**Tracked yard robot with exchangeable front modules**

**Who and why**
- Owners of large gardens and small estates want one machine for snow, leaves, towing and patrol.
- We are a specialist maker selling through dealers, who also service it.
- The product is a battery-powered robot on two rubber tracks. It ships with a camera module for patrol and towing.
- Volume: 3,000 a year.

**Size and handling**
- At most 750 × 650 × 600 mm, antennas included.
- At most 85 kg with battery and camera module; two people lift it by its sides, 500 N each.

**Driving**
- At least 0.5 m/s.
- Climbs and holds a 30° grass bank with the camera module.
- Crosses 40 mm edging; ground clearance at least 40 mm.
- Mean pressure on turf below 15 kPa with the camera module.
- Tows a 200 kg trailer on level grass by a 12.7 mm pin dropped from above; the hitch withstands 900 N.

**Modules**
- Up to 36 kg, centre 200 mm ahead of the coupling face.
- Changed by hand, without tools.
- Carried clear of the ground on paths sloping up to 5°.
- Up to 2 kW for a powered module.

**Energy**
- 36 V; 1.5 hours at 900 W.
- Recharges unattended at a dock in under 3 hours, or by a lead.

**Safety and sensing**
- One blow of the hand at the rear (300 N) stops it; it stays stopped until reset.
- Sees to the front, rear and sides; satellite positioning; amber warning light.

**Environment and service**
- Rain, snow, sun, mud and hosing: IPX5.
- A dealer changes a track with ordinary tools, without opening the body.

**Shop and suppliers**
- Like others in outdoor machinery, we have sheet-metal, machining, welding, finishing and assembly shops, and suppliers for castings, forgings, extrusions, plastics, rubber, springs, electronics and standard parts.

---

**What the brief asks in newtons**

I budget 69 kg with the camera module: 66 kg for the core and 3 kg for the module.

- Bank: 69 × 9.81 × sin 30° = 338 N. At the 97 mm pitch radius that is 16 N m a side.
- Trailer: 200 kg at a rolling drag of 0.2 asks about 400 N, or 19 N m a side.
- Heaviest module: 36 × 9.81 × 0.22 m = 78 N m about a pivot just behind the coupling face.
- Track: 82 N m peak gives 845 N of pull. With 500 N of pretension in each run, the sprocket carries about 1.85 kN. The idler has the same tension above and below; at the 450 N that a track can grip with, it carries 2 × 950 N = 1.9 kN.

**1. A narrow hull between the tracks**

The tracks are 120 mm wide, 446 mm between centres, on a 366 mm wheelbase. The tread's flat is 93 mm wide, so turf that fills its grooves sees 677 N / (2 × 0.366 × 0.093 m²) = 9.9 kPa.

That leaves a hull 284 mm wide. The battery stands at the rear to balance the module, the drives and lift are in front, and the electronics are above them, away from standing water.

The hull is 3 mm S235, laser-cut, bent and welded. A die casting would need a very large tool for 3,000 a year, and every later change of a hole would reach that tool. The overhung sprocket puts 1.85 kN × 81 mm = 150 N m into each side, so a 4 mm doubler stiffens it there.

**2. Motors that run rearward**

Motors in line with the axles would be simplest. With brake and encoder each is 144 mm long; two make 288 mm, and the hull is 278 mm inside before any gearbox goes in. So each side has a 50:1 right-angle gearbox with its motor pointing rearward.

- The motor gives 1.2 × 50 × 0.85 = 51 N m, and 82 N m at the 21 A limit.
- The spring brake holds 0.7 × 50 = 35 N m.
- At 64 rpm, ten 61 mm pitches a turn make 0.65 m/s.

The track's side load must stay out of the gearbox. A 20 mm C45 shaft therefore runs in two 6204 bearings in an aluminium housing bolted to the hull. The track pulls 39 mm outside the outer bearing: 72 N m, or 92 MPa in bending. That bearing sees 3.85 kN; (12.7 / 3.85)³ million turns at 64 rpm is about 9,000 hours at peak pull.

**3. Tracks that come off from outside**

Ten pockets a side in a moulded nylon sprocket take two staggered rows of lugs. The plain idler's 24 mm rim runs between the rows and guides the track.

Small road wheels would need several more sealed bearings a side in the mud. Fixed HDPE rails carry both runs instead, and may wear by 7 mm before the lugs reach their feet.

An M8 screw moves the idler by 53 mm: 8 mm for stretch and 45 mm to slacken. All of this is reached behind one side plate with four screws.

**4. A lift with one pivot**

A vertical slide would keep the module level, but 78 N m on shoes 100 mm apart is 780 N on each, in grit. A welded S355 cradle on a 16 mm shaft in two polymer bushes is easier to keep tight.

It swings through 18° and raises the heavy module's centre by 62 mm. The 3 kN screw actuator works on a lever of 115 mm lowered and 89 mm raised, so it gives at least 265 N m and locks itself.

**5. Hang it, tip it, lock it**

The module's ears drop over the pivot tube, led in by wedges, and it hangs tipped forward by 5°. Pushed upright, its bar enters two latch lugs and two tabs are shut over it by hand. The load pulls the bar forward with 78 / 0.144 = 540 N; the tabs' hooks are undercut by 12°, so that this draws them shut.

**6. Power that a hand can cut**

- A 36 V, 38.4 Ah pack holds 1,382 Wh.
- Dock contacts would lie open to mud and salt, so a 600 W coil sits behind the plastic belly panel. A socket behind the rear door takes the lead.
- The rear paddle works two normally closed contacts. Each drops its own relay ahead of drives and module, and the brakes' feed. Holding relays keep the stop until the reset button is pressed.
- The power and drive boards sit in a welded aluminium box with a foam gasket and a vent membrane.

**7. Shells, handles and hitch**

The shells are moulded in coloured ASA, which stands sunlight. Thermoforming would not give the bosses, wells and posts inside them. Belly panel and flanks have slotted holes, so that they can grow on the steel.

Hands lift by side rails that cover 4 mm S355 shoulders with a welded rib. I estimate 215 MPa there at 500 N, still to be tested.

The drawbar is 6 mm plate with a 13.5 mm eye. At 900 N the 99 mm² beside the eye sees 9 MPa, and the 5.75 mm bridges ahead of its slots bend at about 29 MPa; S355 yields at 355. It draws out by 32 mm for towing.

**How the families are made**

- Hull, frames, cradle plates: laser-cut, bent where needed, welded, powder-coated. Pivot seats and lug holes are reamed after welding.
- Shafts, hubs, axles, housings: turned.
- Shells, lenses, wheels: injection-moulded; the idler over a turned steel sleeve.
- Tracks: press-cured over an endless steel-cord ply.
- Bought: gearmotors, actuator, battery, coil, computer, cameras, antennas, bearings, switches.

**Cables**

Battery and module cores are 10 mm². Motor leads rise through oval ports in the deck. Pod leads pass through the shoulders. The module's lead has a loop for the lift, long enough to plug in first. The hood's lamp leads let it rise 130 mm before they are unplugged.

**Order of assembly**

1. Weld, ream and coat the hull; fit drawbar, coil and belly panel.
2. Bolt in the drives, then the actuator, whose bolt is reached through a plugged hole in each side.
3. Shim and pin the cradle.
4. Fit the electronics box and computer.
5. Plug in and hang the module; fit the tabs.
6. Fit flanks, shoulders, rails, pods, hood, fascia and stop paddle.
7. Strap in the battery and close its lid.
8. Fit sprockets, track frames, tracks and side plates.

In service, two screws free the battery lid; the hood then slides back 10 mm and lifts out.

**Check against the brief**

- Size: met, 669 × 566 × 512 mm; 701 mm long with the drawbar out.
- Mass: met on the 69 kg budget; to be weighed.
- Side lifting: to be tested.
- Speed: met, 0.65 m/s, except with a heavy module raised, or at rated torque beside a module at 2 kW (both below).
- Bank: drives and brakes met; grip (0.58 needed) to be tested.
- Clearance: met, 50 mm under the track frames. Edging: to be tested.
- Ground pressure: met, 9.9 kPa.
- Towing: torque and hitch strength met; grip (0.59 needed) to be tested.
- Module change without tools: met, two tabs and the plug's ring are turned by hand; a 36 kg module takes two people.
- Raised 36 kg module: met at rest only. At 5° downhill, by estimated centres of mass, the core holds back about 116 N m against 99 N m fully raised, but 113 N m lowered. So it travels fully raised and at 0.3 m/s at most, which misses the speed target. The brakes cannot be softened, and a stop will pitch it briefly, even on the level; to be tested. Before heavy modules are released, the robot needs a counterweight at the stern that comes off with them. Its mass, to be found by stops from 0.5 m/s at 5° downhill, and its seat, clear of door, camera and stop paddle, are still to be worked out; the model below has none.
- Module power: 2 kW is 56 A, or 67 A from a nearly empty pack at 30 V; that is 80% and 96% of the 70 A fuse, and for long a fuse should carry only about 75%. So it isn't shown, even alone: fuse and core must be matched anew for a lasting 67 A, then tested warm. With both drives at rated torque the total is 82 A or more against a lasting 75 A from the pack, so the controller slows the robot until the total is back at 75 A. Beside a module at 2 kW that leaves the drives at most 19 A, or 8 A from a nearly empty pack. At rated torque they take 26 A at 36 V for 0.65 m/s, so the robot falls to about 0.65 × 19 / 26 = 0.47 m/s, or 0.65 × (8 × 30) / (26 × 36) = 0.17 m/s, which misses the speed target. That stays open: for full speed, pack, plug, main switch, relays and the cores between them must carry (2,000 + 26 × 36) / 30 = 98 A for long.
- Running time: not shown. A new, full pack gives 1,382 / 900 = 1.54 h only if all of it can be used, and cold can take more than the 2% to spare; an aged one will fall short. It needs a larger pack, sized for its end of life, and a stronger coil to match.
- Charging: 38.4 Ah at the feed's 15 A take 2.6 h before the final taper, which leaves it 0.4 h; to be tested. The dock itself is not in the model yet.
- Stop: latching met; the 300 N blow to be tested.
- Sensing and warning light: met with the camera module, by stereo cameras front and rear, a camera in each pod, two positioning antennas and the beacon. The front camera sits in that module, so other modules must bring their own.
- IPX5, and mud and snow in the tracks: to be tested.
- Track change: met; the lugs pass over the wheels with the idler 41 mm forward, and it moves 45 mm.

Trade-offs:

- The track is cured in its oval and so prefers one position. I estimate up to 13 N m of cogging at the sprocket; with the bank's 16 N m that stays within 50. A round mould would remove it.
- The brakes have no hand release, so a dead robot must be lifted. On a bank that is a hazard, so a way to feed the brakes from outside, while a rope holds the robot, has still to be worked out.
- The lift has no float; modules must follow the ground themselves.

design.py (build123d, millimetres) builds the pieces and their assembly, and ends with product, the parts list, where each made piece names the folder of its shop programs. Its other words: bodies: what moves as one, the first standing still; joins: how the copies of a body hold; joints: a tree, each at 0 in the pose drawn; after: joints that move first; holds_by: the pair that keeps a setting, or hand, or load; lifts_off: kept on by its weight, or free to be pulled out; stops: copies that meet at the end of a range; loops: pins that close a linkage; couples: gears, screws, belts and cables; followers: pushed along until they touch; rolls: how it runs on the floor; springs: their two ends; cables: drawn only; order: each copy with the way it comes from, and how far; show: about six seconds of the product at work; along: threaded on before the wire is fixed; yearly: how many are made in a year; spec: the ratings, loads, sizes and flows of such a product; drives: what moves each axis; tools: tool points with their payload; unit: two parts of one bought reducer or screw. Part 1 of 4:

FILE: design.py
"""Tracked yard robot with its camera module. +x is forward, +y is its left side, x = 0 lies midway between the axles."""

import math
from functools import cache

from build123d import *


WAYS = (-1, 1)  # right, left
CLEAR = {3: 3.4, 4: 4.5, 5: 5.5, 6: 6.6, 8: 9}  # clearance holes for metric screws
CLINCH = {3: (4.2, 6.3, 1.5), 4: (5.4, 7.9, 2), 6: (8.7, 11, 4)}  # self-clinching nuts: shank, body, height

# Tracks and wheels
WHEELBASE, AXLE_Z, TRACK_Y, TRACK_WIDTH = 366, 114, 223, 120
AXLE_X = WHEELBASE / 2
WHEEL_R, WHEEL_RIM, WHEEL_WEB, TRACK_SHOULDER = 93, 24, 4, (16, 30, 11)  # shoulder: a radius, its arc, and the radius that follows
PITCH_R, TRACK_BED = 97, (44, 56)  # the cords lie at the pitch radius; the inner face covers them, and slopes out to that radius between these distances from the middle
RUN_PITCHES, TEETH = 6, 10
PITCH, LUGS = WHEELBASE / RUN_PITCHES, 2 * RUN_PITCHES + TEETH
LUG_SECTIONS = [(13, 12, 4, 17), (20, 11.5, 3.6, 16), (55, 4, 2.5, 1)]  # from the middle: foot, tip, height over the pitch line
TREAD_STEP = [(10, -64), (10, 1), (-1, 8), (-1, 64), (-10, 64), (-10, 1), (1, -6), (1, -64)]
TREAD_DEPTH, TREAD_DRAFT, SIPE_DEPTH, SIPE_WIDTH, SIPE_SWING, SIPE_WAVE, NICKS = 3.5, 33, 2.5, 3, 2.5, 16, 4
CORD_PLY, PLY_REST = (84, 1.2), (3, 1)  # width, thickness; the notches left by the ribs on which its cordless edges rest in the mould: width, lap
SPROCKET_WIDTH, POCKET = 54, [(78, 5), (104, 9.5)]
HUB_D, HUB_FLANGE, HUB_SCREWS, CLAMP_RING_T, SPROCKET_BOSS = 34, 66, (52, 5), 4, 20
SIDE_PLATE, SIDE_PLATE_X, SIDE_SCREWS, STANDOFF = (481, 100, 3), -4, (255, 70), 20

# Track frames, about the axles' height
FRAME_T, FRAME_IN, FRAME_OUT, FRAME_HALF = 4, 188, 256, 64
FRAME_X, FRAME_EARS, FRAME_EAR_HALF, FOOT_T = (-62, 80), (-217, 136), 46, 6
FRAME_BOLTS = [(x, z) for x in (-46, 8, 62) for z in (-42, 42)]
TENSION, TENSION_SCREW, THRUST_X, LIMITER_X = (-8, 45), 80, 40, -105  # 41 mm forward, the lugs pass over wheels and rails
AXLE_HOLE, AXLE_HEAD = 15.2, 24
YOKE_X, YOKE_TIP, YOKE_HALF = -28, -AXLE_X - 18, 20
RAIL_X, RAIL_FOOT, RAIL_WEB = (-62, 95), (50, 7), (22, WHEEL_R - 2 - FRAME_HALF)  # it may wear by 7 mm before the lugs reach its foot
RAIL_SCREWS, SUNK_HEAD = [(x, y) for x in (-45, 62) for y in (-17.5, 17.5)], 11.2  # ISO 10642 M5

# Track drives
GEARBOX_Y, GEARBOX_HALF, GEARBOX_R, INPUT_OFFSET, RATIO = 95, 44, 50, 40, 50
MOTOR_FACE, MOTOR_FLANGE, MOTOR_D, MOTOR_LENGTH, MOTOR_SCREWS = -62, 76, 68, 100, 30
PILOT_D, HOUSING_BOLTS, HOUSING_Y, HOUSING_FLANGE = 60, (75, 4, 45), (136, 200), (92, 10)
DRIVE_BEARING, DRIVE_BEARINGS_Y = (20, 47, 14), (141, 177)  # 6204
IDLER_BEARING, IDLER_HUB = (15, 35, 11), 40  # 6202
DRIVE_SEAT, IDLER_SEAT = DRIVE_BEARING[1] - 0.01, IDLER_BEARING[1] - 0.02  # K7 in aluminium, between a shoulder and a circlip; N7 in steel, against shoulders
IDLER_SLEEVE, SLEEVE_GROOVE, IDLER_BOSS = (42, 31), (40, 8), (49, 36)  # outside and bore; diameter and width of its groove, and of the nylon round it
SHAFT_Y, HUB_END = (62, 235), 237
KEY, KEY_SINK, KEYS = 6, 3.5, [(18, 95, 50), (20, 218, 28)]  # DIN 6885: shaft, middle, length

# Hull
STEEL, HULL_Y = 3, 142
HULL_IN = HULL_Y - STEEL
TAB_RELIEF = [(239, 229), (214, 219), (190, 206), (174, 206), (166, 229)]  # behind the track; the tab screw's head swings over it with 4 mm to spare
HULL_SIDE = [(-262, 58), (-255, 52), (286, 52), (292, 60), (292, 74), (244, 229), *TAB_RELIEF, (137, 229), (143, 250), (143, 290), (172, 303), (172, 329), (-190, 329), (-228, 290), (-262, 290)]
DOUBLER, DOUBLER_Z, DOUBLER_T = 134, 123, 4  # stiffens the side under the overhung sprocket
HOUSING_FACE = HULL_Y + DOUBLER_T
DRAIN_D, DRAINS = 8, [(-280, -60), (-280, 60)]
FLOOR_Z, BAY_FLOOR_Z, FLOOR_STEP, FLOOR_FRONT = 80, 58, (88, 112), 286
STERN_X, STERN_R, STERN_TOP, STERN_SHELF, SHELF_HALF = -303, 50, (250, 288), 312, 36
BULKHEAD_X, DECK_Z, BULKHEAD_TOP = (-66, 100), 235, 345
HOOD_SCREWS, LID_SCREWS, FLANK_SCREWS = [(20, 321), (160, 321)], [(-172, 322)], [(0, 289), (135, 289), (-210, 279)]
SHOULDER_Z, SHOULDER_T, SHOULDER_FLANGE, SHOULDER_SCREWS, POD_PORT = 280, 4, (52, 118, 316), [(62, 303), (110, 303)], (82, 303)
SHOULDER_TOP = SHOULDER_Z + SHOULDER_T
SHOULDER_EAR, EAR_SCREW, WHIP_PORT = (-246, -220, 252), (-233, 262), (-201, 262)
SHOULDER = [(203, 151), (203, 154), (150, 231), (34, 231), (28, 226), (-212, 213.5), (-220, 208), (SHOULDER_EAR[0], 182), (SHOULDER_EAR[0], 156), (SHOULDER_EAR[1], 156),
            (-212, 178), (-205, 196.5), (26, 206.5), (26, 151)]
HANDLE_RIB, HANDLE_RIB_AT, HANDLE_RIB_TURN = [(0, 0), (330, 0), (330, 5), (290, 10), (235, 19), (202, 19), (186, 17.5), (0, 12)], (-205, 197.5), 2.5
HITCH_BOLTS, HITCH_T, HITCH_HALF, HITCH_FRONT = [(-288, -15), (-288, 15)], 6, 28, -246
HITCH_EYE, HITCH_PIN, HITCH_NOSE_R, HITCH_TRAVEL, HITCH_SLOT = -321, 13.5, 15, 32, 8.5  # for a 1/2 inch pin
WELD_NUT, WELD_PILOT = (14, 6.5), (10.5, 0.9)  # DIN 929 M8: flats and height; hole and depth of its pilot
BELLY, BELLY_FLANGE, BELLY_DEPTH = (-240, 44, 114), 19, 18
BELLY_SCREWS = [(x, y) for x in (-225, -95, 30) for y in (-124, 124)]
GROWTH_SLOT = 6.5  # under M4 heads, so that belly panel and flanks can grow and shrink on the steel

# Supply and electronics
BATTERY, BATTERY_X, GUIDE_WIDTH, STRAP_SCREW_Y = (166, 196, 212), -153, 50, 120
GUIDE_OFFSET, LEAD_IN = 10, (5, 25)  # the guides stand off the pack's middle, so that it goes in one way round only; their tops and the feet of its ribs are tapered
GUIDE_X = BATTERY_X + GUIDE_OFFSET
GUIDE_TAB, RIB_PLAY, RIB_HIGH, STRAP_SLOT = 20, 2, 10, 11  # a tab in the hull's side locates each guide; the play and the strap's slots take the weldment's 2 mm
BATTERY_Z = FLOOR_Z + 2 * STEEL
BATTERY_TOP = BATTERY_Z + BATTERY[2]
FOAM, FOAM_GAP = 5, 3.5  # squeezed 30%, under the battery strap, on the guides and under the box lid
GUIDE_Y, BATTERY_PAD, GUIDE_PAD = BATTERY[1] / 2 + FOAM_GAP, (25, 160), (25, 60)
STRAP_Z = BATTERY_TOP + FOAM_GAP
COIL, COIL_X, COIL_PORT = (210, 216, 13), -120, (-212, -104)
SWITCH_AT, INLET_AT, RESET_AT, SOCKET_AT, SOCKET_DEEP, PANEL_THREAD = (25, 160), (-25, 160), (0, 184), (0, 272), 7, 22
MODULE_THREAD, RING_UNDER = 28, 2  # the module socket's panel thread; a plug's locking ring runs on a thread that is so much smaller
ALU, BOX_X, BOX_Y, BOX_TOP, BOX_LIP = 1.5, (-56, 92), 95, 324, 18
BOX_LID_Z, GASKET_WIDTH = BOX_TOP + FOAM_GAP, 8
BOX_EAR = 5  # the end walls stand against the tray, and their ears close the bends of its lips under the gasket
VENT, VENT_HOLE, VENT_AT = (19, 0.3), 6, (0, 290)  # the box breathes through a membrane in its sheltered back wall
BOX_SCREWS, BOX_LID_SCREWS = [(x, y) for x in (-20, 57) for y in (-45, 45)], [(x, y) for x in (-44, 18, 80) for y in (-106, 106)]
ENTRY, ENTRY_AT = (132, 36), (18, 293)
ENTRIES = {"plus": (-40, 303, 7), "top": (-12, 303, 3), "tail": (-3, 303, 3), "strip": (6, 303, 3), "computer": (32, 303, 4), "motor": (53, 303, 8),
           "minus": (-28, 284, 7), "bar": (-19, 284, 3), "lift": (-8, 284, 5), "pack": (14, 284, 4), "signal": (74, 284, 5)}  # x, z, cable
DROP_Y, MOTOR_PORT, MOTOR_PORT_X = 124, (50, 22), 63  # a motor's two plugs pass through its port
LIFT_PORTS, MOTOR_PORTS = ([(x, way * DROP_Y) for way in WAYS] for x in (ENTRIES["lift"][0], MOTOR_PORT_X))
BOARD_T, BOARD_Z, BOARD_HOLE, LAMP_HOLE = 1.6, DECK_Z + 8, 3.2, 2.4
POWER_BOARD, POWER_BOARD_X, POWER_HOLES = (70, 182), -17, [(x, y) for x in (-31, 31) for y in (-87, 0, 87)]
DRIVE_BOARD, DRIVE_BOARD_AT, DRIVE_HOLES = (68, 84), (53.5, 46), [(x, y) for x in (-27, 27) for y in (-38, 38)]
POWER_PLUGS = {"plus": (-24, 65), "minus": (-9, 65), "pack": (28, 71), "coil": (-27, -23), "inlet": (-27, 23), "charge": (-27, -42), "stop": (-8, -40), "computer": (2.6, -85.5),
               "left drive": (-12, -4), "right drive": (4, -4), "left bus": (30, 21.5), "right bus": (30, 10), "module plus": (19, -21), "module minus": (19, -34.5), "module bus": (30, -12),
               "lift": (6, -39), "lift position": (30, -33), "bar": (-4, 86.8), "beacon": (5, 86.8), "left tail": (14, 86.8), "left strip": (23, 86.8), "right tail": (14, -85.5), "right strip": (23, -85.5)}
RING_LUG_Z = 12  # the heavy cores are screwed onto terminals that stand so high
DRIVE_PLUGS = {"supply": (-24, -24), "motor": (0, 20), "signal": (11, -37), "bus": (-12, -37), "resistor": (30.4, -22)}
RESISTOR, RESISTORS, RESISTOR_HOLES, RESISTOR_FOOT = (49, 14, 15), [(-12, -15), (-12, 15)], [(-19.85, 10.7), (19.85, -10.7)], 2  # 50 W aluminium case, under the box lid
LAMP_BOARD, LAMP_HOLES = (38, 12), [(-15.5, 0), (15.5, 0)]
COMPUTER, COMPUTER_X, COMPUTER_SCREWS, COMPUTER_Z = (64, 120, 26), 52, [(x, y) for x in (-26, 26) for y in (-52, 52)], BOX_LID_Z + ALU
JACKS, JACK, JACK_Z = {"box": ENTRIES["computer"][0], "aft": 44, "coax": 64, "camera": 76}, (9, 6), COMPUTER_Z + 13  # keyed sockets, the same on both its sides
STUBS, STUB_THREAD = [(0, -35), (0, 35)], 6.35  # SMA
SPEAKER, SPEAKER_AT, SPEAKER_SCREWS = (50, 20), (-22, -50), [(-18, 0), (18, 0)]

# Module lift and coupling
PIVOT, PIVOT_D, LIFT_ANGLE = (266, 92), 16, 18
TUBE_D, TUBE_WALL, CROSS_TUBE = 25, 3.5, (246, 208)
PIVOT_WALL, BUSH_SEAT = 4, (18, 22)  # reamed H7 after welding: diameter, depth
PIVOT_TUBE_HALF, CROSS_TUBE_HALF, CHEEK_Y, LUG_T = 135.8, 133, 124, 6  # all that swings between the hull's sides stays 4 mm from them
CHEEK = [(249, 80), (262, 71), (284, 78), (284, 200), (287, 216), (287, 253), (222, 253), (217, 232), (230, 192), (262, 178), (249, 110)]
ROD_PIN, CASE_PIN, EYE_WIDTH, PIN_D = (218, 205), (-38, 195), 20, 10
ANCHOR_BOLT, ACCESS_HOLE = (35, 13), 25  # shoulder and thread; key, socket and reamer reach it through a hole in each hull side
LIFT_LENGTH = math.dist(ROD_PIN, CASE_PIN)
LIFT_SLOPE = math.degrees(math.atan2(ROD_PIN[1] - CASE_PIN[1], ROD_PIN[0] - CASE_PIN[0]))
LATCH_Y, LATCH = 64, [(230, 226), (236, 212), (256, 212), (277, 226), (277, 241), (267, 253), (238, 253)]
TAB_PIVOT, BAR, BAR_D, BAR_HALF, TAB_T, TAB_ANGLE = (229, 236), (261, 236), 12, 134, 4, 50
# A module is set down with its ears over the pivot tube and its bar behind the cheeks' horns. There it hangs, until it is tipped upright and the tabs are shut.
HANG_ANGLE, SLOT_PLAY, JAW_X, HORN_TOP = 5, 1, 265, 243
HORN_X = BAR[0] + BAR_D / 2 + (BAR[1] - PIVOT[1]) * math.sin(math.radians(HANG_ANGLE)) + 0.1
WEDGE = [(0, 0), (10, 0), (10, 28), (8.5, 28), (0, 6)]  # leads an ear in from 9 mm aside, and keeps the module in the middle
TAB = [(235, 226), (249, 226), (249, 242), (269.5, 242), (266.5, 228), (278, 228), (278, 243), (286, 247), (286, 255), (228, 255), (219, 246), (202, 220), (204, 212.3)]
DETENT_R, DETENT_TURN, DETENT_HOLE, BALL_D, BALL_OUT = 14, 40, 3, 3.5, 0.9  # a ball holds each tab shut or open with 0.6 N m

# Shells
WALL, DRAFT, SEAM, GLUE_GAP = 3, 1, 0.4, 0.1
HOOD_FOOT, HOOD_Y, HOOD_FRONT, HOOD_REAR = 300, 145.5, 214, -318
HOOD_REAR_R, HOOD_CORNER_R, HOOD_CHAMFER, CREASE_Y = 330, 95, 9, 144.4
HOOD_SLIDE, HOOD_SLOT = 10, (7.2, 9)  # the hood goes down between the pods and slides forward under four screw heads, where the battery lid locks it; slot and its mouth
CROWN_X, CROWN_Z, CROWN_LONG_R, CROWN_CROSS_R = 160, 403, 1840, 420
LID_FRONT, LID_REAR, SEAM_Z, SEAM_LEAN = -62, -248, 390, 0.6
GUTTER, GUTTER_HALF, GUTTER_DROPS = (4.8, 7), 124, (6, 9, 11.5)  # channel and lip from the seam; lip, floor and underside below the crown
CREASE = [(-17, 335), (-17, 333), (-222, 311), (-222, 313)]
VEE, VEE_RISE, VEE_FADE = [(260, 128), (165, 105), (24, 24)], 3.5, 42
SCOOP, SCOOP_DEPTH, SCOOP_FADE = [(84, 200), (62, 136), (16, 88), (-225, 56), (-225, 200)], 3.5, -185
ISLAND = [(-56, 180), (-38, 110), (4, 106), (62, 180)]
NOTCH, NOTCH_DEPTH, MOUTH = [(300, 200), (170, 82)], 12, [(300, 180), (190, 92)]
ARCH = [(128, 280), (127, 350), (112, 369), (88, 376), (58, 381.5), (22, 384.5)]
STRIP, STRIP_LAMP = [(90, 141), (99, 131), (165, 123), (209, 135), (209, 141)], (150, 133, 365)
GRIP, GRIP_Y = [(-118, 345), (-222, 326), (-212, 314), (-150, 314), (-132, 329)], 143.8
GRIP_SLOT, GRIP_SLOT_DEPTH = [(-128, 340), (-190, 329), (-186, 327.5), (-134, 334)], 0.7
BEACON_X, BEACON_SIZE, BEACON_Z, BEACON_LAMP_Z = -10, (51, 42, 13), (388, 408), 396
FLANK = [(214, 299.6), (214, 289), (230, 270), (262, 254), (268, 234), (260, 225), (240, 237), (219, 243), (-170, 243), (-215, 232), (-247, 212), (-247, 299.6)]
FLANK_LIP, FLANK_LIP_Y = [(210.5, 310), (210.5, 287.5), (228, 267), (259, 251), (263.5, 235), (290, 235), (290, 190), (-270, 190), (-270, 310)], HULL_IN

# A facet is a point on it and the turn and rise of its outward normal.
POD_FOOT, POD_REAR, POD_EDGE_R = 280, -17, 5
POD_FACE = ((102, 236, 309), 90, DRAFT)
POD_FACETS = [POD_FACE, ((35, 236, 309), 97, DRAFT), ((153, 236, 309), 33.5, DRAFT), ((210, 150, 309), 0, DRAFT), ((POD_REAR, 215, 309), 180, DRAFT),
              ((POD_REAR, 192, 309), 215, DRAFT), ((60, 149, 351), 90, 80), ((100, 236, 326), 90, 42), ((153, 236, 326), 41, 45), ((150, 149, 351), 40, 76),
              ((POD_REAR, 215, 324), 180, 45), ((0, 120, 0), -90, 0), ((0, 0, 260), 0, -90)]
POD_HEEL, POD_HEEL_Y = [(22, POD_FOOT), (POD_REAR, 305)], 194
POD_CAMERA, POD_LAMP, POD_MIC = (0, PANEL_THREAD), (36, 12), (54, 6)  # behind the camera's middle, hole
POD_WELL, POD_BOSS = (48, 162), (140, 205)
MAST, MAST_D, MAST_Z, MAST_TOP, MAST_SCREWS, RTK_D, RTK_TOP = (28, 197), 46, 352, 364, (35, 3, 0), 22, 426
WHIP, WHIP_PAD, WHIP_HOLE, WHIP_TOP = (-201, 157), (297.4, 301.8), 8.2, 512
RAIL_PLAN = [(40, 231), (-300, 213), (-300, 120), (-186, 120), (-186, 166), (-208, 175), (-199, 192), (40, 203)]
RAIL_TOP, RAIL_BEVEL = ((POD_REAR, 210, 312), 180, 86.6), ((POD_REAR, 228, 303), 96, 50)
RAIL_UNDER, RAIL_BOSSES = [(60, 280), (10, 280), (-120, 272), (-220, 261), (-310, 261)], [(-50, 215), (-180, 209)]
WING_X = -220
DECK_EDGE = [(WING_X, 240), (WING_X - 1, 201), (-290, 128), (-306, 90)]
TAIL_X, TAIL_EDGE_R = -331, 5
WING_FACE = ((-325, 112, 270), 135, 0)
TAIL_FACES = [((TAIL_X, 0, 250), 180, 0), ((TAIL_X, 88, 250), 166, 0), WING_FACE, ((-190, 0, 0), 0, 0)]
WING_FACETS = [((WING_X, 218, 270), 93, 0), ((WING_X, 0, 299.6), 180, 88.5), ((TAIL_X, 0, 287), 180, 45), ((-325, 112, 286), 135, 45), ((WING_X, 215, 260), 96.5, -64)]
CHIN_FACETS = [((-248, 146.5, 219), 91, 0), ((-324, 100, 111), 125.5, -10.5), ((TAIL_X, 0, 111), 180, -88.5), ((0, 0, 278), 0, 90)]
FLAP, FLAP_DEPTH = [(95, 105), (129, 197), (148, 240), (200, 240), (200, 105)], 4  # under each wing the chin steps back along a crease
FASCIA_EDGE = [(WING_X, 320), (WING_X, 260), (-248, 246), (-248, 219), (-272, 193), (-288, 162), (-304, 159), (-322, 115), (-322, 90)]
DOOR, DOOR_NOTCH, DOOR_MAGNETS, THUMB_LIP = [(77, 196), (100, 156), (84, 121)], (32, 18), [(-62, 158), (62, 158)], (36, 3, 3)
DOOR_FEET, DOOR_FOOT = [(56, DOOR[0][1], 90), (DOOR[1][0] - 1.2, DOOR[1][1], 0), (56, DOOR[2][1], -90)], (13, 2, 4)  # y, z and turn on its rim; length, thickness, lead-in
EYES, EYE_D, TAIL_EYES_Z, TAIL_BAR_Z, TAIL_SCREWS = 62, 18, 255, 219, [(y, z) for y in (-71, 71) for z in (210, 270)]
TAIL_LAMP, TAIL_LAMP_AT = [(-28, 11), (-114, 11), (-118, 5), (-104, -6), (-44, -23), (-24, 2)], (-59, -2)  # on the wing's face
TAIL_WINDOW = [(137, 261), (170, 263), (170, 275), (137, 275)]
LIGHT_BAR, LAMP_POST = (76, 20), 8
STEREO, STEREO_SCREWS, STEREO_POST = (122, 22, 10), [(-56, 0), (56, 0)], 7
PADDLE_Y, PADDLE_WALL, PADDLE_FOOT = 26, 2.5, 331
PADDLE_FACETS = [((HOOD_REAR, 0, PADDLE_FOOT), 180, DRAFT), ((-256, 0, 357), 0, DRAFT), ((-290, PADDLE_Y, 340), 90, DRAFT), ((-256, 19, 357), 45, DRAFT),
                 ((-311, 0, 352), 180, 74.5), ((HOOD_REAR, 0, 347), 180, 40), ((0, 0, 310), 0, -90)]
PADDLE_SCREWS, PADDLE_PIVOT, PADDLE_ANGLE, PADDLE_SPRING = [(-9, 336), (9, 336)], (-314, 326), 5, (12, 1)
PADDLE_CATCH, PADDLE_HOLE = (-294, 326), 4.2  # a second pin keeps the paddle from rising
POCKET_Z, POCKET_FRONT, LEVER_Z, STOP_X, BRACKET_SCREWS = STERN_SHELF + WALL, -252, 343, -266, [(-283, -7), (-283, 7)]

# Camera module
NOSE_X, NOSE_Y, NOSE_FOOT, NOSE_SEAM, NOSE_BACK, NOSE_EDGE_R = 333, 121, 76, 106, 287, 13
NOSE_KNEE, NOSE_KNEE_R, NOSE_SLOPE = 286, 24, 25
NOSE_EDGE = [(NOSE_BACK, 50), (NOSE_BACK, 222), (210, 293), (210, 380)]
RECESS_Y, RECESS_Z, RECESS_DEPTH = 95, 153, 8
PANEL_Y, PANEL_Z, PANEL_DEPTH = 85, 189, 5  # the panel stands in the recess, and a channel runs down it from under the head
DIMPLE, DIMPLE_DEPTH, NOSE_BAR_Z = [(24, 238), (35, 268)], 10, 211
CHIN_COVER, CHIN_GROOVE = [(105, 82), (105, 130)], (1.2, 0.7)
NOSE_BOSSES, CHIN_BOSSES = [(y, z) for y in (-104, 104) for z in (125, 250)], [(-70, 93), (70, 93)]
HEAD_REAR, HEAD_EDGE_R, BROW_BEVEL = 203, 6, (7, 2)  # width and depth of the bevel round the bezel
BEZEL_FACE = ((312, 0, 372), 0, -17)
HEAD_FACETS = [((312, 0, 376), 0, 84.5), ((312, 20, 376), 48, 81.5), ((310, 60, 372), 76, 73), ((306, 99, 364), 85, 38), ((290, 111, 330), 89, 2),
               ((HEAD_REAR, 0, 350), 180, DRAFT), ((360, 0, 0), 0, 0), ((0, 0, 280), 0, -90)]
HEAD_FOOT, HEAD_SCREWS = [(330, 321), (292, 320), (275, 314), (204, 347), (180, 347)], [(-55, 360), (0, 360), (55, 360)]
WINDOW, WINDOW_DROP, WINDOW_RISE, BEZEL_FOOT = (100, 35), 25, 7, 53
BACK_T, BACK_Y, BACK_PORT = 2, 114, (245, 30)
BACK_PATH = [(NOSE_BACK, 82), (NOSE_BACK, 276), (207.3, 318), (207.3, 368)]
EAR_Y, EAR_T = 109, 4
EAR = [(NOSE_BACK - 1, 83), (NOSE_BACK - 1, 252), (249, 252), (249, 226), (264, 219), (264, 135), (243, 108), (243, 83)]


# Sketching aids

def side(y):
    """The plane at y, sketched in x and z; its normal is -y."""
    return Plane.XZ.offset(-y)


def front(x):
    """The plane at x, sketched in y and z; its normal is +x."""
    return Plane.YZ.offset(x)


def back(x):
    """The plane at x that looks rearward."""
    return facet((x, 0, 0), 180, 0)


def level(z):
    return Plane.XY.offset(z)


def facet(point, turn, rise):
    """The plane through point with that normal; its x runs level."""
    t, r = math.radians(turn), math.radians(rise)
    return Plane(point, x_dir=(-math.sin(t), math.cos(t), 0), z_dir=(math.cos(r) * math.cos(t), math.cos(r) * math.sin(t), math.sin(r)))


def paired(facets):
    """The facets and their mirror images on the right side."""
    return facets + [((x, -y, z), -turn, rise) for (x, y, z), turn, rise in facets if turn % 180]


def about_x(points, at=0):
    return [(u, at + v) for u, v in points] + [(u, at - v) for u, v in reversed(points)]


def about_y(points):
    return points + [(-u, v) for u, v in reversed(points)]


def beside(points, by, closed=True):
    """The corners of a line that runs parallel to points, by so much to their left."""
    corners, out = [Vector(p) for p in points], []
    for k, corner in enumerate(corners):
        ways = [(corner - corners[k - 1]).normalized(), (corners[(k + 1) % len(corners)] - corner).normalized()]
        if not closed and k in (0, len(corners) - 1):
            ways = [ways[k == 0]] * 2
        shift = (ways[0] + ways[1]) * (by / (1 + ways[0].dot(ways[1])))
        out.append((corner.X - shift.Y, corner.Y + shift.X))
    return out


def outline(plane, points, radius=0, inset=0):
    """A polygon on plane, moved in by inset, with round corners."""
    clockwise = sum(a[0] * b[1] - a[1] * b[0] for a, b in zip(points, points[1:] + points[:1])) < 0
    with BuildSketch(plane) as sketch:
        Polygon(*beside(points[::-1] if clockwise else points, inset), align=None)
        if radius:
            fillet(sketch.vertices(), radius)
    return sketch.sketch


def oblong(plane, length, width, at=((0, 0),), radius=None):
    """Slots, or rectangles with corners of that radius."""
    with BuildSketch(plane) as sketch:
        with Locations(*at):
            if radius is None:
                SlotOverall(length, width)
            elif radius:
                RectangleRounded(length, width, radius)
            else:
                Rectangle(length, width)
    return sketch.sketch


def open_slot(at, width, angle):
    """A slot, sketched in x and z, that ends round about at and runs out of the piece at angle."""
    with BuildSketch(side(0)) as sketch:
        with Locations(at):
            SlotCenterPoint(Vector(30, 0).rotate(Axis.Z, angle), (0, 0), width)
    return sketch.sketch


def growth_slots(plane, at, fixed):
    """Slots for M4 screws, which point at the place where a shell stays fixed."""
    with BuildSketch(plane) as sketch:
        for u, v in at:
            with Locations((u, v)):
                SlotOverall(GROWTH_SLOT, CLEAR[4], rotation=math.degrees(math.atan2(v - fixed[1], u - fixed[0])))
    return sketch.sketch


def rounds(plane, d, at=((0, 0),)):
    with BuildSketch(plane) as sketch:
        with Locations(*at):
            Circle(d / 2)
    return sketch.sketch


def turned(points):
    """Half a section, as (diameter, z), for revolve about z."""
    return outline(Plane.XZ, [(d / 2, z) for d, z in points])


def on_circle(d, count, first=0, centre=(0, 0)):
    return [(centre[0] + d / 2 * math.cos(a), centre[1] + d / 2 * math.sin(a)) for a in (math.radians(first + 360 * k / count) for k in range(count))]


def grid(us, vs):
    return [(u, v) for u in us for v in vs]


def faceted(facets, radius, inset):
    """The convex body inside the facets with edges of that radius, moved in by inset."""
    with BuildPart() as body:
        Box(1200, 1200, 1200)
        for one in facets:
            split(bisect_by=facet(*one).offset(-radius), keep=Keep.BOTTOM)
        offset(amount=radius - inset)
    return body.part


def flipped(part):
    """The right-hand piece to a left-hand one."""
    with BuildPart() as other:
        add(mirror(part, Plane.XZ, mode=Mode.PRIVATE))
    return other.part


def under(z):
    """The plane at z that looks down; its y runs against the product's."""
    return Plane((0, 0, z), x_dir=(1, 0, 0), z_dir=(0, 0, -1))


def cones(plane, d, length, at=((0, 0),), draft=0.5):
    """Round posts or cores that start on plane at diameter d and widen by draft."""
    with BuildPart(plane) as posts:
        with Locations(*at):
            Cone(d / 2, d / 2 + length * math.tan(math.radians(draft)), length, align=(Align.CENTER, Align.CENTER, Align.MIN))
    return posts.part


def flared(plane, points, radius, inset, slope, reach):
    """A body that has the outline on plane and widens along its normal at slope degrees; it runs reach to both sides."""
    grow = reach * math.tan(math.radians(slope))
    with BuildPart() as cutter:
        loft([outline(plane.offset(way * reach), points, radius, inset - way * grow) for way in WAYS], ruled=True)
    return cutter.part


def folded(plane, points, t, r=None):
    """The section of a sheet t thick along the middle line points, bent at the inner radius r (t if left out)."""
    turns = [(Vector(b) - Vector(a)).cross(Vector(c) - Vector(b)).Z for a, b, c in zip(points, points[1:], points[2:])]
    faces = [beside(points, way * t / 2, False) for way in WAYS]
    with BuildSketch(plane) as section:
        with BuildLine():
            for way, face in zip(WAYS, faces):
                FilletPolyline(*face, radius=[(r or t) + t * (turn * way < 0) for turn in turns])
            for end in (0, -1):
                Line(faces[0][end], faces[1][end])
        make_face()
    return section.sketch


def span(u0, u1, v0, v1):
    return [(u0, v0), (u1, v0), (u1, v1), (u0, v1)]


def through(sketch, reach=400):
    """Cuts the sketch right through the piece that is being built."""
    extrude(sketch, reach, both=True, mode=Mode.SUBTRACT)


def seat(point, way):
    """Where a screw, nut or washer bears; way points out of the work."""
    return Location(Plane(point, z_dir=way))


def across(x, y, z=0, way=1):
    """Lays a round piece's axis along y."""
    return Location((x, y, z), (-90 * way, 0, 0))


# Running gear

def on_track(pitches, r):
    """The plane at radius r, so many pitches round the track from its top rear lug; its normal points outward."""
    half = RUN_PITCHES + TEETH / 2
    turn, along = divmod(pitches, half)
    angle = max(along - RUN_PITCHES, 0) * 360 / TEETH
    return Plane(Rot(0, 180 * turn, 0) * Pos(min(along, RUN_PITCHES) * PITCH - AXLE_X, 0, 0) * Rot(0, angle, 0) * Pos(0, 0, r))


def lug_places(way):
    """The outer row of lugs, or the inner one, which is staggered so that the core halves draw out sideways"""
    return [on_track(k + (1 - way) / 4, PITCH_R).location * Rot(0, 0, 90 - 90 * way) for k in range(LUGS)]


def groove(points, depth):
    """A groove in a tread that lies at z = 0; it has the outline at half its depth, and sloping walls."""
    slope = math.tan(math.radians(TREAD_DRAFT))
    with BuildPart() as cutter:
        loft([outline(level(z), points, 0, -slope * (z + depth / 2)) for z in (-depth, 1)], ruled=True)
    return cutter.part


@cache
def make_cord_ply():
    width, thick = CORD_PLY
    with BuildPart() as ply:
        with BuildSketch(side(0)):
            SlotCenterToCenter(WHEELBASE, 2 * PITCH_R + thick)
            SlotCenterToCenter(WHEELBASE, 2 * PITCH_R - thick, mode=Mode.SUBTRACT)
        extrude(amount=width / 2, both=True)
    return ply.part


@cache
def make_track():
    half, (crest_r, turn, edge_r) = TRACK_WIDTH / 2, TRACK_SHOULDER
    crest_y = half - edge_r - (crest_r - edge_r) * math.sin(math.radians(turn))
    zigzag = [(SIPE_SWING * (-1) ** k, SIPE_WAVE * (k - 2.5)) for k in range(6)]
    sipe = [(u - SIPE_WIDTH / 2, v) for u, v in zigzag] + [(u + SIPE_WIDTH / 2, v) for u, v in reversed(zigzag)]
    with BuildPart() as lug:
        loft([outline(side(y), [(-foot / 2, 1), (-tip / 2, -high), (tip / 2, -high), (foot / 2, 1)]) for y, foot, tip, high in LUG_SECTIONS], ruled=True)
    step, wave = groove(TREAD_STEP, TREAD_DEPTH), groove(sipe, SIPE_DEPTH)
    nicks = [groove(span(-SIPE_WIDTH / 2, SIPE_WIDTH / 2, way * (half - 16), way * (half - 2)), SIPE_DEPTH) for way in WAYS]
    rest = extrude(outline(under(-0.3), span(-PLY_REST[0] / 2, PLY_REST[0] / 2, CORD_PLY[0] / 2 - PLY_REST[1], half)), 5)
    with BuildSketch(front(AXLE_X)) as section:
        with BuildLine():
            crest = CenterArc((crest_y, AXLE_Z - crest_r), crest_r, 90, -turn)
            edge = JernArc(crest @ 1, crest % 1, edge_r, turn - 90)
            Polyline(edge @ 1, (half, PITCH_R), (TRACK_BED[1], PITCH_R), (TRACK_BED[0], WHEEL_R), (0, WHEEL_R), (0, AXLE_Z), crest @ 0)
        make_face()
        mirror(about=Plane.YZ)
    with BuildPart() as track:
        extrude(section.sketch, -WHEELBASE)
        revolve(section.sketch, Axis((AXLE_X, 0, 0), (0, 1, 0)), 180)
        add(track.part, rotation=(0, 180, 0))
        with Locations(*lug_places(-1), *lug_places(1)):
            add(lug.part)
        with Locations(*[on_track(k, AXLE_Z) for k in range(LUGS)]):
            add(step, mode=Mode.SUBTRACT)
        with Locations(*[on_track(k + part, AXLE_Z) for k in range(LUGS) for part in (0.36, 0.64)]):
            add(wave, mode=Mode.SUBTRACT)
        with Locations(*[on_track(k + 0.5 + (n - (NICKS - 1) / 2) * 0.15, AXLE_Z) for k in range(LUGS) for n in range(NICKS)]):
            add(nicks, mode=Mode.SUBTRACT)
        with Locations(*lug_places(-1)[::2], *lug_places(1)[::2]):  # each opposite a lug
            add(rest, mode=Mode.SUBTRACT)
        add(make_cord_ply(), mode=Mode.SUBTRACT)
    return track.part


@cache
def make_side_plate():
    length, height, thick = SIDE_PLATE
    with BuildPart() as plate:
        with BuildSketch():
            SlotOverall(length, height)
            with GridLocations(*SIDE_SCREWS, 2, 2):
                Circle(CLEAR[5] / 2, mode=Mode.SUBTRACT)
        extrude(amount=thick)
    return plate.part


@cache
def make_sprocket():
    half, r, rim = SPROCKET_WIDTH / 2, WHEEL_R - 0.1, WHEEL_R - 4
    with BuildPart() as drum:
        revolve(turned([(0, 0), (2 * r, 0), (2 * r - 0.6, half), (0, half)]), Axis.Z)
    with BuildPart() as tooth_walls:
        with PolarLocations(0, TEETH, 180 / TEETH):
            add(extrude(outline(level(0), about_x(POCKET), 6, -3.8), half, taper=0.7, mode=Mode.PRIVATE))
        add(drum.part, mode=Mode.INTERSECT)
    with BuildPart() as pockets:
        with PolarLocations(0, TEETH, 180 / TEETH):
            add(extrude(outline(under(half + 1), about_x(POCKET), 2.5, -0.3), half + 1 - WHEEL_WEB / 2, taper=0.7, mode=Mode.PRIVATE))
        revolve(turned([(2 * rim, 0), (230, 0), (230, WHEEL_RIM / 2), (2 * rim + 0.6, WHEEL_RIM / 2), (2 * rim, WHEEL_WEB / 2)]), Axis.Z, mode=Mode.SUBTRACT)
    with BuildPart() as boss:  # hub and clamp ring grip its rings and spokes, from which the ribs run out
        top = SPROCKET_BOSS / 2
        revolve(turned([(0, 0), (HUB_FLANGE + 0.3, 0), (HUB_FLANGE, top), (HUB_FLANGE - 5, top), (HUB_FLANGE - 5.3, 1), (HUB_D + 5.3, 1), (HUB_D + 5, top), (0, top)]), Axis.Z)
        add(cones(level(0), 12.4, top, on_circle(*HUB_SCREWS), -0.7))
        for turn, half_wide in ((0, 3.5), (180 / HUB_SCREWS[1], 1.5)):  # through the screws' bosses, and between them
            with PolarLocations(0, HUB_SCREWS[1], turn):
                add(extrude(outline(level(0), span(HUB_D / 2, HUB_FLANGE / 2 - 1, -half_wide, half_wide)), top, taper=0.7, mode=Mode.PRIVATE))
        mirror(about=Plane.XY)
    with BuildPart() as sprocket:
        add(drum.part)
        add(cones(level(WHEEL_WEB / 2), 2 * rim, half, draft=math.degrees(math.atan(0.3 / (WHEEL_RIM / 2 - WHEEL_WEB / 2)))), mode=Mode.SUBTRACT)
        add(tooth_walls.part)
        with PolarLocations(0, TEETH, 180 / TEETH):
            add(extrude(outline(level(0), span(HUB_FLANGE / 2 - 1.5, POCKET[0][0] - 2, -1.5, 1.5)), SPROCKET_BOSS / 2, taper=0.7, mode=Mode.PRIVATE))
        add(pockets.part, mode=Mode.SUBTRACT)
        add(sprocket.part, rotation=(180, 0, 180 / TEETH))
        add(boss.part)
        through(rounds(Plane.XY, HUB_D + 0.2))
        through(rounds(Plane.XY, CLEAR[6], on_circle(*HUB_SCREWS)))
    return sprocket.part


@cache
def make_clamp_ring():
    """Spreads the sprocket screws' force, so that the nylon doesn't creep under them."""
    with BuildPart() as ring:
        add(sleeve(HUB_FLANGE, (HUB_FLANGE - HUB_D) / 2 - 0.3, CLAMP_RING_T))
        through(rounds(Plane.XY, CLEAR[6], on_circle(*HUB_SCREWS)))
    return ring.part


SLEEVE_SEAT = [(IDLER_SEAT + 1, IDLER_HUB / 2), (IDLER_SEAT, IDLER_HUB / 2 - 0.5), (IDLER_SEAT, IDLER_HUB / 2 - IDLER_BEARING[2]), (IDLER_SLEEVE[1], IDLER_HUB / 2 - IDLER_BEARING[2])]


@cache
def make_idler_sleeve():
    """Keeps the bearings' fit when the nylon swells. The wheel is moulded into its knurl and its groove."""
    (d, bore), (groove_d, wide) = IDLER_SLEEVE, SLEEVE_GROOVE
    with BuildPart() as hub:
        revolve(turned([(bore, 0), (groove_d, 0), (groove_d, wide / 2), (d, wide / 2), (d, IDLER_HUB / 2), *SLEEVE_SEAT]), Axis.Z)
        mirror(about=Plane.XY)
    return hub.part


@cache
def make_idler():
    r, web, (boss, long), (groove_d, wide) = WHEEL_R - 0.1, WHEEL_WEB / 2, IDLER_BOSS, SLEEVE_GROOVE
    with BuildPart() as idler:
        revolve(turned([(groove_d, 0), (2 * r, 0), (2 * r - 0.3, WHEEL_RIM / 2 - 1), (2 * r - 2.3, WHEEL_RIM / 2), (2 * r - 7.4, WHEEL_RIM / 2), (2 * r - 8, web), (boss, web), (boss - 0.4, long / 2),
                        (IDLER_SLEEVE[0], long / 2), (IDLER_SLEEVE[0], wide / 2), (groove_d, wide / 2)]), Axis.Z)
        with PolarLocations(0, TEETH):
            add(loft([outline(level(1), span(23, 54, -1.3, 1.3)), outline(level(long / 2 - 1), span(23, 27, -1.1, 1.1))], mode=Mode.PRIVATE))
        mirror(about=Plane.XY)
    return idler.part


def keyway(d, middle, length):
    """The sketch of a key's seat in a shaft of diameter d along z; it opens toward +x."""
    return oblong(Plane((d / 2 - KEY_SINK, 0, middle), x_dir=(0, 0, 1), z_dir=(1, 0, 0)), length, KEY)


# The turned pieces of a drive are drawn with z as their distance from the robot's middle.
SEAT_END = DRIVE_BEARINGS_Y[1] + DRIVE_BEARING[2]
HUB_FACE = TRACK_Y - SPROCKET_BOSS / 2
SHAFT_PROFILE = [(17, SHAFT_Y[0]), (17.97, SHAFT_Y[0] + 0.5), (17.97, 135), (26, 135), (26, DRIVE_BEARINGS_Y[0]), (20.01, DRIVE_BEARINGS_Y[0]), (20.01, SEAT_END),
                 (19.96, SEAT_END + 1), (19.96, SHAFT_Y[1] - 0.5), (19, SHAFT_Y[1])]
SHAFT_THREAD = (8, 20)
HOUSING_PROFILE = [(PILOT_D - 1, HOUSING_Y[0]), (PILOT_D - 0.04, HOUSING_Y[0] + 0.5), (PILOT_D - 0.04, HOUSING_FACE), (HOUSING_FLANGE[0], HOUSING_FACE), (HOUSING_FLANGE[0], HOUSING_FACE + HOUSING_FLANGE[1]),
                   (60, HOUSING_FACE + HOUSING_FLANGE[1]), (60, HOUSING_Y[1] - 1), (58, HOUSING_Y[1])]
HOUSING_BORE = [(48, HOUSING_Y[0]), (DRIVE_SEAT, HOUSING_Y[0] + 0.5), (DRIVE_SEAT, SEAT_END), (42, SEAT_END), (42, HOUSING_Y[1] - 0.5), (43, HOUSING_Y[1])]
CIRCLIP_GROOVE = (49.5, 1.85)  # DIN 472
HUB_PROFILE = [(28, SEAT_END), (28, SEAT_END + 1), (30, SEAT_END + 3), (30, HUB_FACE - 8), (HUB_FLANGE, HUB_FACE - 8), (HUB_FLANGE, HUB_FACE),
               (HUB_D, HUB_FACE), (HUB_D, HUB_END - 1), (HUB_D - 2, HUB_END)]
HUB_KEYWAY = (6.04, 12.8)  # DIN 6885, sliding fit: width, depth from the axis
AXLE_THREAD = (12, FRAME_OUT + 2.5, 274)
YOKE_OUT = FRAME_OUT - FRAME_T - TRACK_Y - 0.1  # the axle nut clamps the yoke to the frame's outer wall; the web stands 2 mm off and only bears the axle's head
AXLE_SHOULDER = TRACK_Y - YOKE_OUT
AXLE_PROFILE = [(AXLE_HEAD - 1, FRAME_IN - 8), (AXLE_HEAD, FRAME_IN - 7.5), (AXLE_HEAD, AXLE_SHOULDER), (14.99, AXLE_SHOULDER), (14.99, FRAME_OUT - 2), (14, FRAME_OUT - 1.5), (9.5, FRAME_OUT - 1.5), (9.5, AXLE_THREAD[1]),
                (12, AXLE_THREAD[1]), (12, AXLE_THREAD[2] - 1.2), (9.6, AXLE_THREAD[2])]
AXLE_PIN_HOLE = (4, FRAME_IN - 4)


def solid_section(profile):
    return turned([(0, profile[0][1]), *profile, (0, profile[-1][1])])


@cache
def make_drive_shaft():
    d, deep = SHAFT_THREAD
    with BuildPart() as shaft:
        revolve(solid_section(SHAFT_PROFILE), Axis.Z)
        revolve(solid_section([(d, SHAFT_Y[1]), (d, SHAFT_Y[1] - deep), (6.8, SHAFT_Y[1] - deep), (6.8, SHAFT_Y[1] - deep - 4)]), Axis.Z, mode=Mode.SUBTRACT)
        for key in KEYS:
            extrude(keyway(*key), KEY, mode=Mode.SUBTRACT)
    return shaft.part


@cache
def make_bearing_housing():
    with BuildPart() as housing:
        revolve(turned(HOUSING_PROFILE + HOUSING_BORE[::-1]), Axis.Z)
        extrude(rounds(level(DRIVE_BEARINGS_Y[0]), CIRCLIP_GROOVE[0]), -CIRCLIP_GROOVE[1], mode=Mode.SUBTRACT)
        through(rounds(Plane.XY, CLEAR[6], on_circle(*HOUSING_BOLTS)))
    return housing.part

@cache
def make_hub():
    with BuildPart() as hub:
        revolve(turned([(20, SEAT_END), *HUB_PROFILE, (21, HUB_END), (20, HUB_END - 0.5)]), Axis.Z)
        through(outline(Plane.XY, span(0, HUB_KEYWAY[1], -HUB_KEYWAY[0] / 2, HUB_KEYWAY[0] / 2)))
        through(rounds(Plane.XY, 6, on_circle(*HUB_SCREWS)))
    return hub.part


@cache
def make_idler_axle():
    with BuildPart() as axle:
        revolve(solid_section(AXLE_PROFILE), Axis.Z)
        through(rounds(front(0), AXLE_PIN_HOLE[0], [(0, AXLE_PIN_HOLE[1])]))
    return axle.part


def sleeve(d, wall, length):
    with BuildPart() as tube:
        with BuildSketch():
            Circle(d / 2)
            Circle(d / 2 - wall, mode=Mode.SUBTRACT)
        extrude(amount=length)
    return tube.part


SHAFT_SPACER = (25, 2.4, DRIVE_BEARINGS_Y[1] - DRIVE_BEARINGS_Y[0] - DRIVE_BEARING[2])
IDLER_SPACER = (20, 2.4, IDLER_HUB - 2 * IDLER_BEARING[2])
AXLE_SPACER = (20, 2.4, YOKE_OUT - FRAME_T - IDLER_HUB / 2)


def make_shaft_spacer():
    return sleeve(*SHAFT_SPACER)


def make_idler_spacer():
    return sleeve(*IDLER_SPACER)


def make_axle_spacer():
    return sleeve(*AXLE_SPACER)


def adjuster_slot(y, x, width):
    """The slot in which a pin at x travels with the idler."""
    return oblong(side(y), TENSION[1] - TENSION[0] + width, width, [(x + sum(TENSION) / 2, 0)])


STANDOFFS = [(SIDE_PLATE_X + u * SIDE_SCREWS[0] / 2, v * SIDE_SCREWS[1] / 2) for u in WAYS for v in WAYS]


@cache
def make_track_frame():
    mid_y, mid_z = FRAME_OUT - FRAME_T / 2, FRAME_HALF - FRAME_T / 2
    with BuildPart() as frame:
        extrude(folded(front(FRAME_X[0]), about_x([(HULL_Y + 0.5, mid_z), (mid_y, mid_z)]), FRAME_T), FRAME_X[1] - FRAME_X[0])
        extrude(outline(side(FRAME_OUT), span(*FRAME_EARS, -FRAME_EAR_HALF, FRAME_EAR_HALF), 10), FRAME_T)
        through(adjuster_slot(0, -AXLE_X, AXLE_HOLE))
        through(adjuster_slot(0, LIMITER_X, CLEAR[6]))
        through(rounds(side(0), 12, FRAME_BOLTS))  # the driver's way to the frame bolts
        through(oblong(side(0), 44, 58, [(THRUST_X + 2, 0)], 4))  # the spanners' way to the tension screw's head and to both its nuts
        through(rounds(side(0), 5, STANDOFFS))
        through(rounds(Plane.XY, 5, [(x, TRACK_Y + y) for x, y in RAIL_SCREWS]))
    return frame.part


@cache
def make_frame_web():
    half, mid_y, end = FRAME_HALF - FRAME_T, FRAME_IN + FRAME_T / 2, FRAME_OUT - FRAME_T
    with BuildPart() as web:
        extrude(folded(level(-half), [(FRAME_X[0], mid_y), (THRUST_X, mid_y), (THRUST_X, end)], FRAME_T), 2 * half)
        extrude(outline(side(FRAME_IN + FRAME_T), span(FRAME_EARS[0], FRAME_X[0] + 20, -32, 32), 10), FRAME_T)
        for way in WAYS:
            through(outline(front(0), [(end - 6, way * (half + 1)), (end + 1, way * (half + 1)), (end + 1, way * (half - 6))]))
        through(adjuster_slot(0, -AXLE_X, AXLE_HEAD + 0.4))
        through(rounds(side(0), 12, FRAME_BOLTS[:4]))
        through(rounds(front(0), CLEAR[8], [(TRACK_Y, 0)]))
    return web.part


@cache
def make_frame_foot():
    half = FRAME_HALF - FRAME_T
    with BuildPart() as foot:
        extrude(outline(side(HULL_Y + FOOT_T), span(*FRAME_X, -half, half), 2), FOOT_T)
        through(rounds(side(0), CLEAR[6], FRAME_BOLTS))
    return foot.part


@cache
def make_adjuster():
    mid = YOKE_OUT - FRAME_T / 2
    with BuildPart() as yoke:
        extrude(folded(level(-YOKE_HALF), about_x([(YOKE_TIP, mid), (YOKE_X, mid)]), FRAME_T), 2 * YOKE_HALF)
        through(rounds(side(0), AXLE_HOLE, [(-AXLE_X, 0)]))
        extrude(rounds(side(0), CLINCH[6][0], [(LIMITER_X, 0)]), -40, mode=Mode.SUBTRACT)
        through(rounds(front(0), CLEAR[8]))
    return yoke.part


RAIL_SECTION = about_y([(RAIL_FOOT[0] / 2, 0), (RAIL_FOOT[0] / 2, RAIL_FOOT[1]), (RAIL_WEB[0] / 2, RAIL_FOOT[1]), (RAIL_WEB[0] / 2, RAIL_WEB[1] - 2), (RAIL_WEB[0] / 2 - 2, RAIL_WEB[1])])


@cache
def make_slide_rail():
    high = RAIL_WEB[1]
    with BuildPart() as rail:
        extrude(outline(front(0), RAIL_SECTION), 200, both=True)
        extrude(outline(side(0), [(RAIL_X[0], 0), (RAIL_X[1], 0), (RAIL_X[1] + high, high), (RAIL_X[0] - high, high)]), 40, both=True, mode=Mode.INTERSECT)
        with Locations(*[(x, y, RAIL_FOOT[1]) for x, y in RAIL_SCREWS]):
            CounterSinkHole(CLEAR[5] / 2, SUNK_HEAD / 2, counter_sink_angle=90)
    return rail.part


# Hull

GROMMET_HOLE, STERN_PORTS = 16, [(0, TAIL_BAR_Z), (0, TAIL_EYES_Z)]
STERN_CORNER = (STERN_X + STERN_R, HULL_IN - STERN_R)


@cache
def make_hull_side():
    with BuildPart() as plate:
        extrude(outline(side(STEEL), HULL_SIDE, 2), STEEL)
        through(rounds(side(0), PILOT_D + 0.3, [(AXLE_X, AXLE_Z)]))
        through(rounds(side(0), CLEAR[6], on_circle(*HOUSING_BOLTS, (AXLE_X, AXLE_Z))))
        through(rounds(side(0), CLINCH[6][0], [(x, AXLE_Z + z) for x, z in FRAME_BOLTS] + SHOULDER_SCREWS + [EAR_SCREW]))
        through(rounds(side(0), PIVOT_D + 0.2, [PIVOT]))
        through(rounds(side(0), 4, HOOD_SCREWS + LID_SCREWS + FLANK_SCREWS))
        through(rounds(side(0), GROMMET_HOLE, [POD_PORT, WHIP_PORT]))
        through(rounds(side(0), ACCESS_HOLE, [CASE_PIN]))
        through(oblong(side(0), GUIDE_TAB + 0.4, STEEL + 1, [(GUIDE_X, STRAP_Z - STEEL / 2)], 0))
    return plate.part


@cache
def make_side_doubler():
    with BuildPart() as plate:
        extrude(oblong(side(DOUBLER_T), DOUBLER, DOUBLER, [(AXLE_X, DOUBLER_Z)], 16), DOUBLER_T)
        through(rounds(side(0), PILOT_D + 0.3, [(AXLE_X, AXLE_Z)]))
        through(rounds(side(0), CLEAR[6], on_circle(*HOUSING_BOLTS, (AXLE_X, AXLE_Z))))
    return plate.part


@cache
def make_floor():
    rear, mid = STERN_X + STEEL, STEEL / 2
    with BuildPart() as floor:
        extrude(folded(side(0), [(rear, FLOOR_Z + mid), (FLOOR_STEP[0], FLOOR_Z + mid), (FLOOR_STEP[1], BAY_FLOOR_Z + mid), (FLOOR_FRONT, BAY_FLOOR_Z + mid)], STEEL), HULL_IN, both=True)
        extrude(outline(level(0), span(rear, 500, STEEL - HULL_IN, HULL_IN - STEEL), STERN_R - STEEL) + outline(level(0), span(STERN_CORNER[0] + 16, 500, -HULL_Y, HULL_Y)), 100, mode=Mode.INTERSECT)
        through(rounds(Plane.XY, 4, BELLY_SCREWS))
        through(rounds(Plane.XY, DRAIN_D, DRAINS))
        through(rounds(Plane.XY, WELD_PILOT[0], HITCH_BOLTS))
        through(rounds(Plane.XY, GROMMET_HOLE, [COIL_PORT]))
    return floor.part


@cache
def make_stern():
    mid_x, mid_y = STERN_X + STEEL / 2, HULL_IN - STEEL / 2
    with BuildPart() as stern:
        extrude(folded(level(FLOOR_Z), about_x([(STERN_CORNER[0] + 15, mid_y), (mid_x, mid_y)]), STEEL, STERN_R - STEEL), STERN_TOP[0] - FLOOR_Z)
        extrude(outline(front(STERN_X), span(-84, 84, STERN_TOP[0] - 10, STERN_TOP[1]), 5), STEEL)
        extrude(folded(side(0), [(mid_x, STERN_TOP[0]), (mid_x, STERN_SHELF - STEEL / 2), (POCKET_FRONT, STERN_SHELF - STEEL / 2)], STEEL), SHELF_HALF, both=True)
        for d, at in ((4, TAIL_SCREWS), (PANEL_THREAD + 0.5, [SWITCH_AT, INLET_AT]), (12.2, [RESET_AT]), (GROMMET_HOLE, STERN_PORTS)):
            extrude(rounds(front(STERN_X), d, at), STEEL, mode=Mode.SUBTRACT)
        for d, at in ((4, BRACKET_SCREWS), (8.5, [(STOP_X, 0)])):
            extrude(rounds(level(STERN_SHELF), d, at), -STEEL, mode=Mode.SUBTRACT)
    return stern.part


@cache
def make_bulkhead():
    rear, fore, deck = BULKHEAD_X[0] + STEEL / 2, BULKHEAD_X[1] + STEEL / 2, DECK_Z - STEEL / 2
    with BuildPart() as bulkhead:
        extrude(folded(side(0), [(rear, FLOOR_Z + STEEL), (rear, deck), (fore, deck), (fore, BULKHEAD_TOP)], STEEL), HULL_IN, both=True)
        through(rounds(Plane.XY, GROMMET_HOLE, LIFT_PORTS))
        through(oblong(Plane.XY, *MOTOR_PORT, MOTOR_PORTS))
        through(rounds(Plane.XY, 4, BOX_SCREWS))
        through(oblong(front(0), 90, 44, [SOCKET_AT]))  # room for fingers on the module plug's ring
    return bulkhead.part


@cache
def make_anchor_lug():
    """A beam from floor to deck, so that the actuator's pull doesn't dish the bulkhead."""
    x, z = CASE_PIN
    wall, floor, top = BULKHEAD_X[0] + STEEL, FLOOR_Z + STEEL, DECK_Z - 2 * STEEL - 1
    with BuildPart() as lug:
        extrude(outline(side(LUG_T), [(wall, floor), (wall + 12, floor), (x + 13, z - 11), (x + 13, z + 11), (wall + 12, top), (wall, top)]), LUG_T)
        fillet(lug.edges().filter_by(Axis.Y).group_by(Axis.X)[-1], 8)
        through(rounds(side(0), PIN_D + 0.2, [CASE_PIN]))
    return lug.part


@cache
def make_battery_guide():
    wall, top = GUIDE_Y + STEEL / 2, STRAP_Z - STEEL / 2
    foot, half, knee = BATTERY_Z - STEEL / 2, GUIDE_WIDTH / 2, STRAP_Z - 3 * STEEL
    taper = [(half, knee - LEAD_IN[1]), (half - LEAD_IN[0], knee), (half - LEAD_IN[0], STRAP_Z + 1), (half + 1, STRAP_Z + 1), (half + 1, knee - LEAD_IN[1])]
    with BuildPart() as guide:
        extrude(folded(front(0), [(HULL_IN, top), (wall, top), (wall, foot), (wall - 60, foot)], STEEL), half, both=True)
        for way in WAYS:
            through(outline(side(0), [(way * x, z) for x, z in taper]))
        extrude(outline(level(STRAP_Z), span(-GUIDE_TAB / 2, GUIDE_TAB / 2, HULL_IN - 1, HULL_Y - 0.5)), -STEEL)
        through(rounds(Plane.XY, CLINCH[6][0], [(0, STRAP_SCREW_Y)]))
    return guide.part


@cache
def make_battery_strap():
    with BuildPart() as strap:
        extrude(oblong(Plane.XY, 30, 2 * STRAP_SCREW_Y + 24, radius=6), STEEL)
        with BuildSketch():
            with Locations(*grid([0], [-STRAP_SCREW_Y, STRAP_SCREW_Y])):
                SlotOverall(STRAP_SLOT, CLEAR[6], rotation=90)
        extrude(amount=STEEL, mode=Mode.SUBTRACT)
    return strap.part


@cache
def make_hitch():
    """A level drawbar. It is stowed under the fascia; to tow, its bolts are slackened in their weld nuts and it is drawn out to the ends of its slots, where a pin drops in from above."""
    with BuildPart() as hitch:
        with BuildSketch(level(FLOOR_Z)):
            with Locations((HITCH_EYE, 0)):
                Circle(HITCH_NOSE_R)
            Polygon(*about_x([(HITCH_EYE, HITCH_NOSE_R), (STERN_X + 4, HITCH_HALF), (HITCH_FRONT - 3, HITCH_HALF), (HITCH_FRONT, HITCH_HALF - 3)])[::-1], align=None)
        extrude(amount=-HITCH_T)
        through(oblong(Plane.XY, HITCH_TRAVEL + HITCH_SLOT, HITCH_SLOT, [(x + HITCH_TRAVEL / 2, y) for x, y in HITCH_BOLTS]))
        through(rounds(Plane.XY, HITCH_PIN, [(HITCH_EYE, 0)]))
    return hitch.part


@cache
def make_left_shoulder():
    x0, x1, top = SHOULDER_FLANGE
    mid_y, mid_z = HULL_Y + SHOULDER_T / 2, SHOULDER_Z + SHOULDER_T / 2
    with BuildPart() as plate:
        extrude(outline(level(SHOULDER_Z), SHOULDER), SHOULDER_T)
        extrude(folded(front(x0), [(160, mid_z), (mid_y, mid_z), (mid_y, top)], SHOULDER_T), x1 - x0)
        extrude(folded(front(SHOULDER_EAR[0]), [(160, mid_z), (mid_y, mid_z), (mid_y, SHOULDER_EAR[2])], SHOULDER_T), SHOULDER_EAR[1] - SHOULDER_EAR[0])
        through(rounds(side(0), CLEAR[6], SHOULDER_SCREWS + [EAR_SCREW]))
        through(rounds(side(0), GROMMET_HOLE, [POD_PORT]))
        through(rounds(Plane.XY, 4, [POD_WELL]))
        through(rounds(Plane.XY, CLEAR[4], [POD_BOSS, *RAIL_BOSSES]))
    return plate.part


def make_right_shoulder():
    return flipped(make_left_shoulder())


@cache
def make_handle_rib():
    """Stands on the shoulder inside the rail, by which the robot is lifted."""
    with BuildPart() as rib:
        extrude(outline(side(0), HANDLE_RIB), SHOULDER_T / 2, both=True)
    return rib.part


@cache
def belly_pan(inset):
    rear, fore, half = BELLY
    with BuildPart() as pan:
        extrude(outline(under(FLOOR_Z + 1), span(rear, fore, -half, half), 14 - inset, inset - WALL - 1), BELLY_DEPTH + 1 - inset, taper=8)
    return pan.part


@cache
def make_belly_panel():
    rear, fore, half = BELLY
    with BuildPart() as panel:
        extrude(outline(under(FLOOR_Z), span(rear, fore, -half, half), 20, -BELLY_FLANGE), WALL, taper=DRAFT)
        add(belly_pan(0))
        split(bisect_by=level(FLOOR_Z), keep=Keep.BOTTOM)
        add(belly_pan(WALL), mode=Mode.SUBTRACT)
        through(growth_slots(Plane.XY, BELLY_SCREWS, ((rear + fore) / 2, 0)))
        through(outline(Plane.XY, span(STERN_X, HITCH_FRONT + 1, -HITCH_HALF - 2, HITCH_HALF + 2), 2))
        through(rounds(Plane.XY, DRAIN_D, [(fore - 30, 0)]))
    return panel.part


# Electronics box

BOARD_POSTS = [(POWER_BOARD_X + x, y) for x, y in POWER_HOLES] + [(DRIVE_BOARD_AT[0] + x, way * DRIVE_BOARD_AT[1] + y) for way in WAYS for x, y in DRIVE_HOLES]
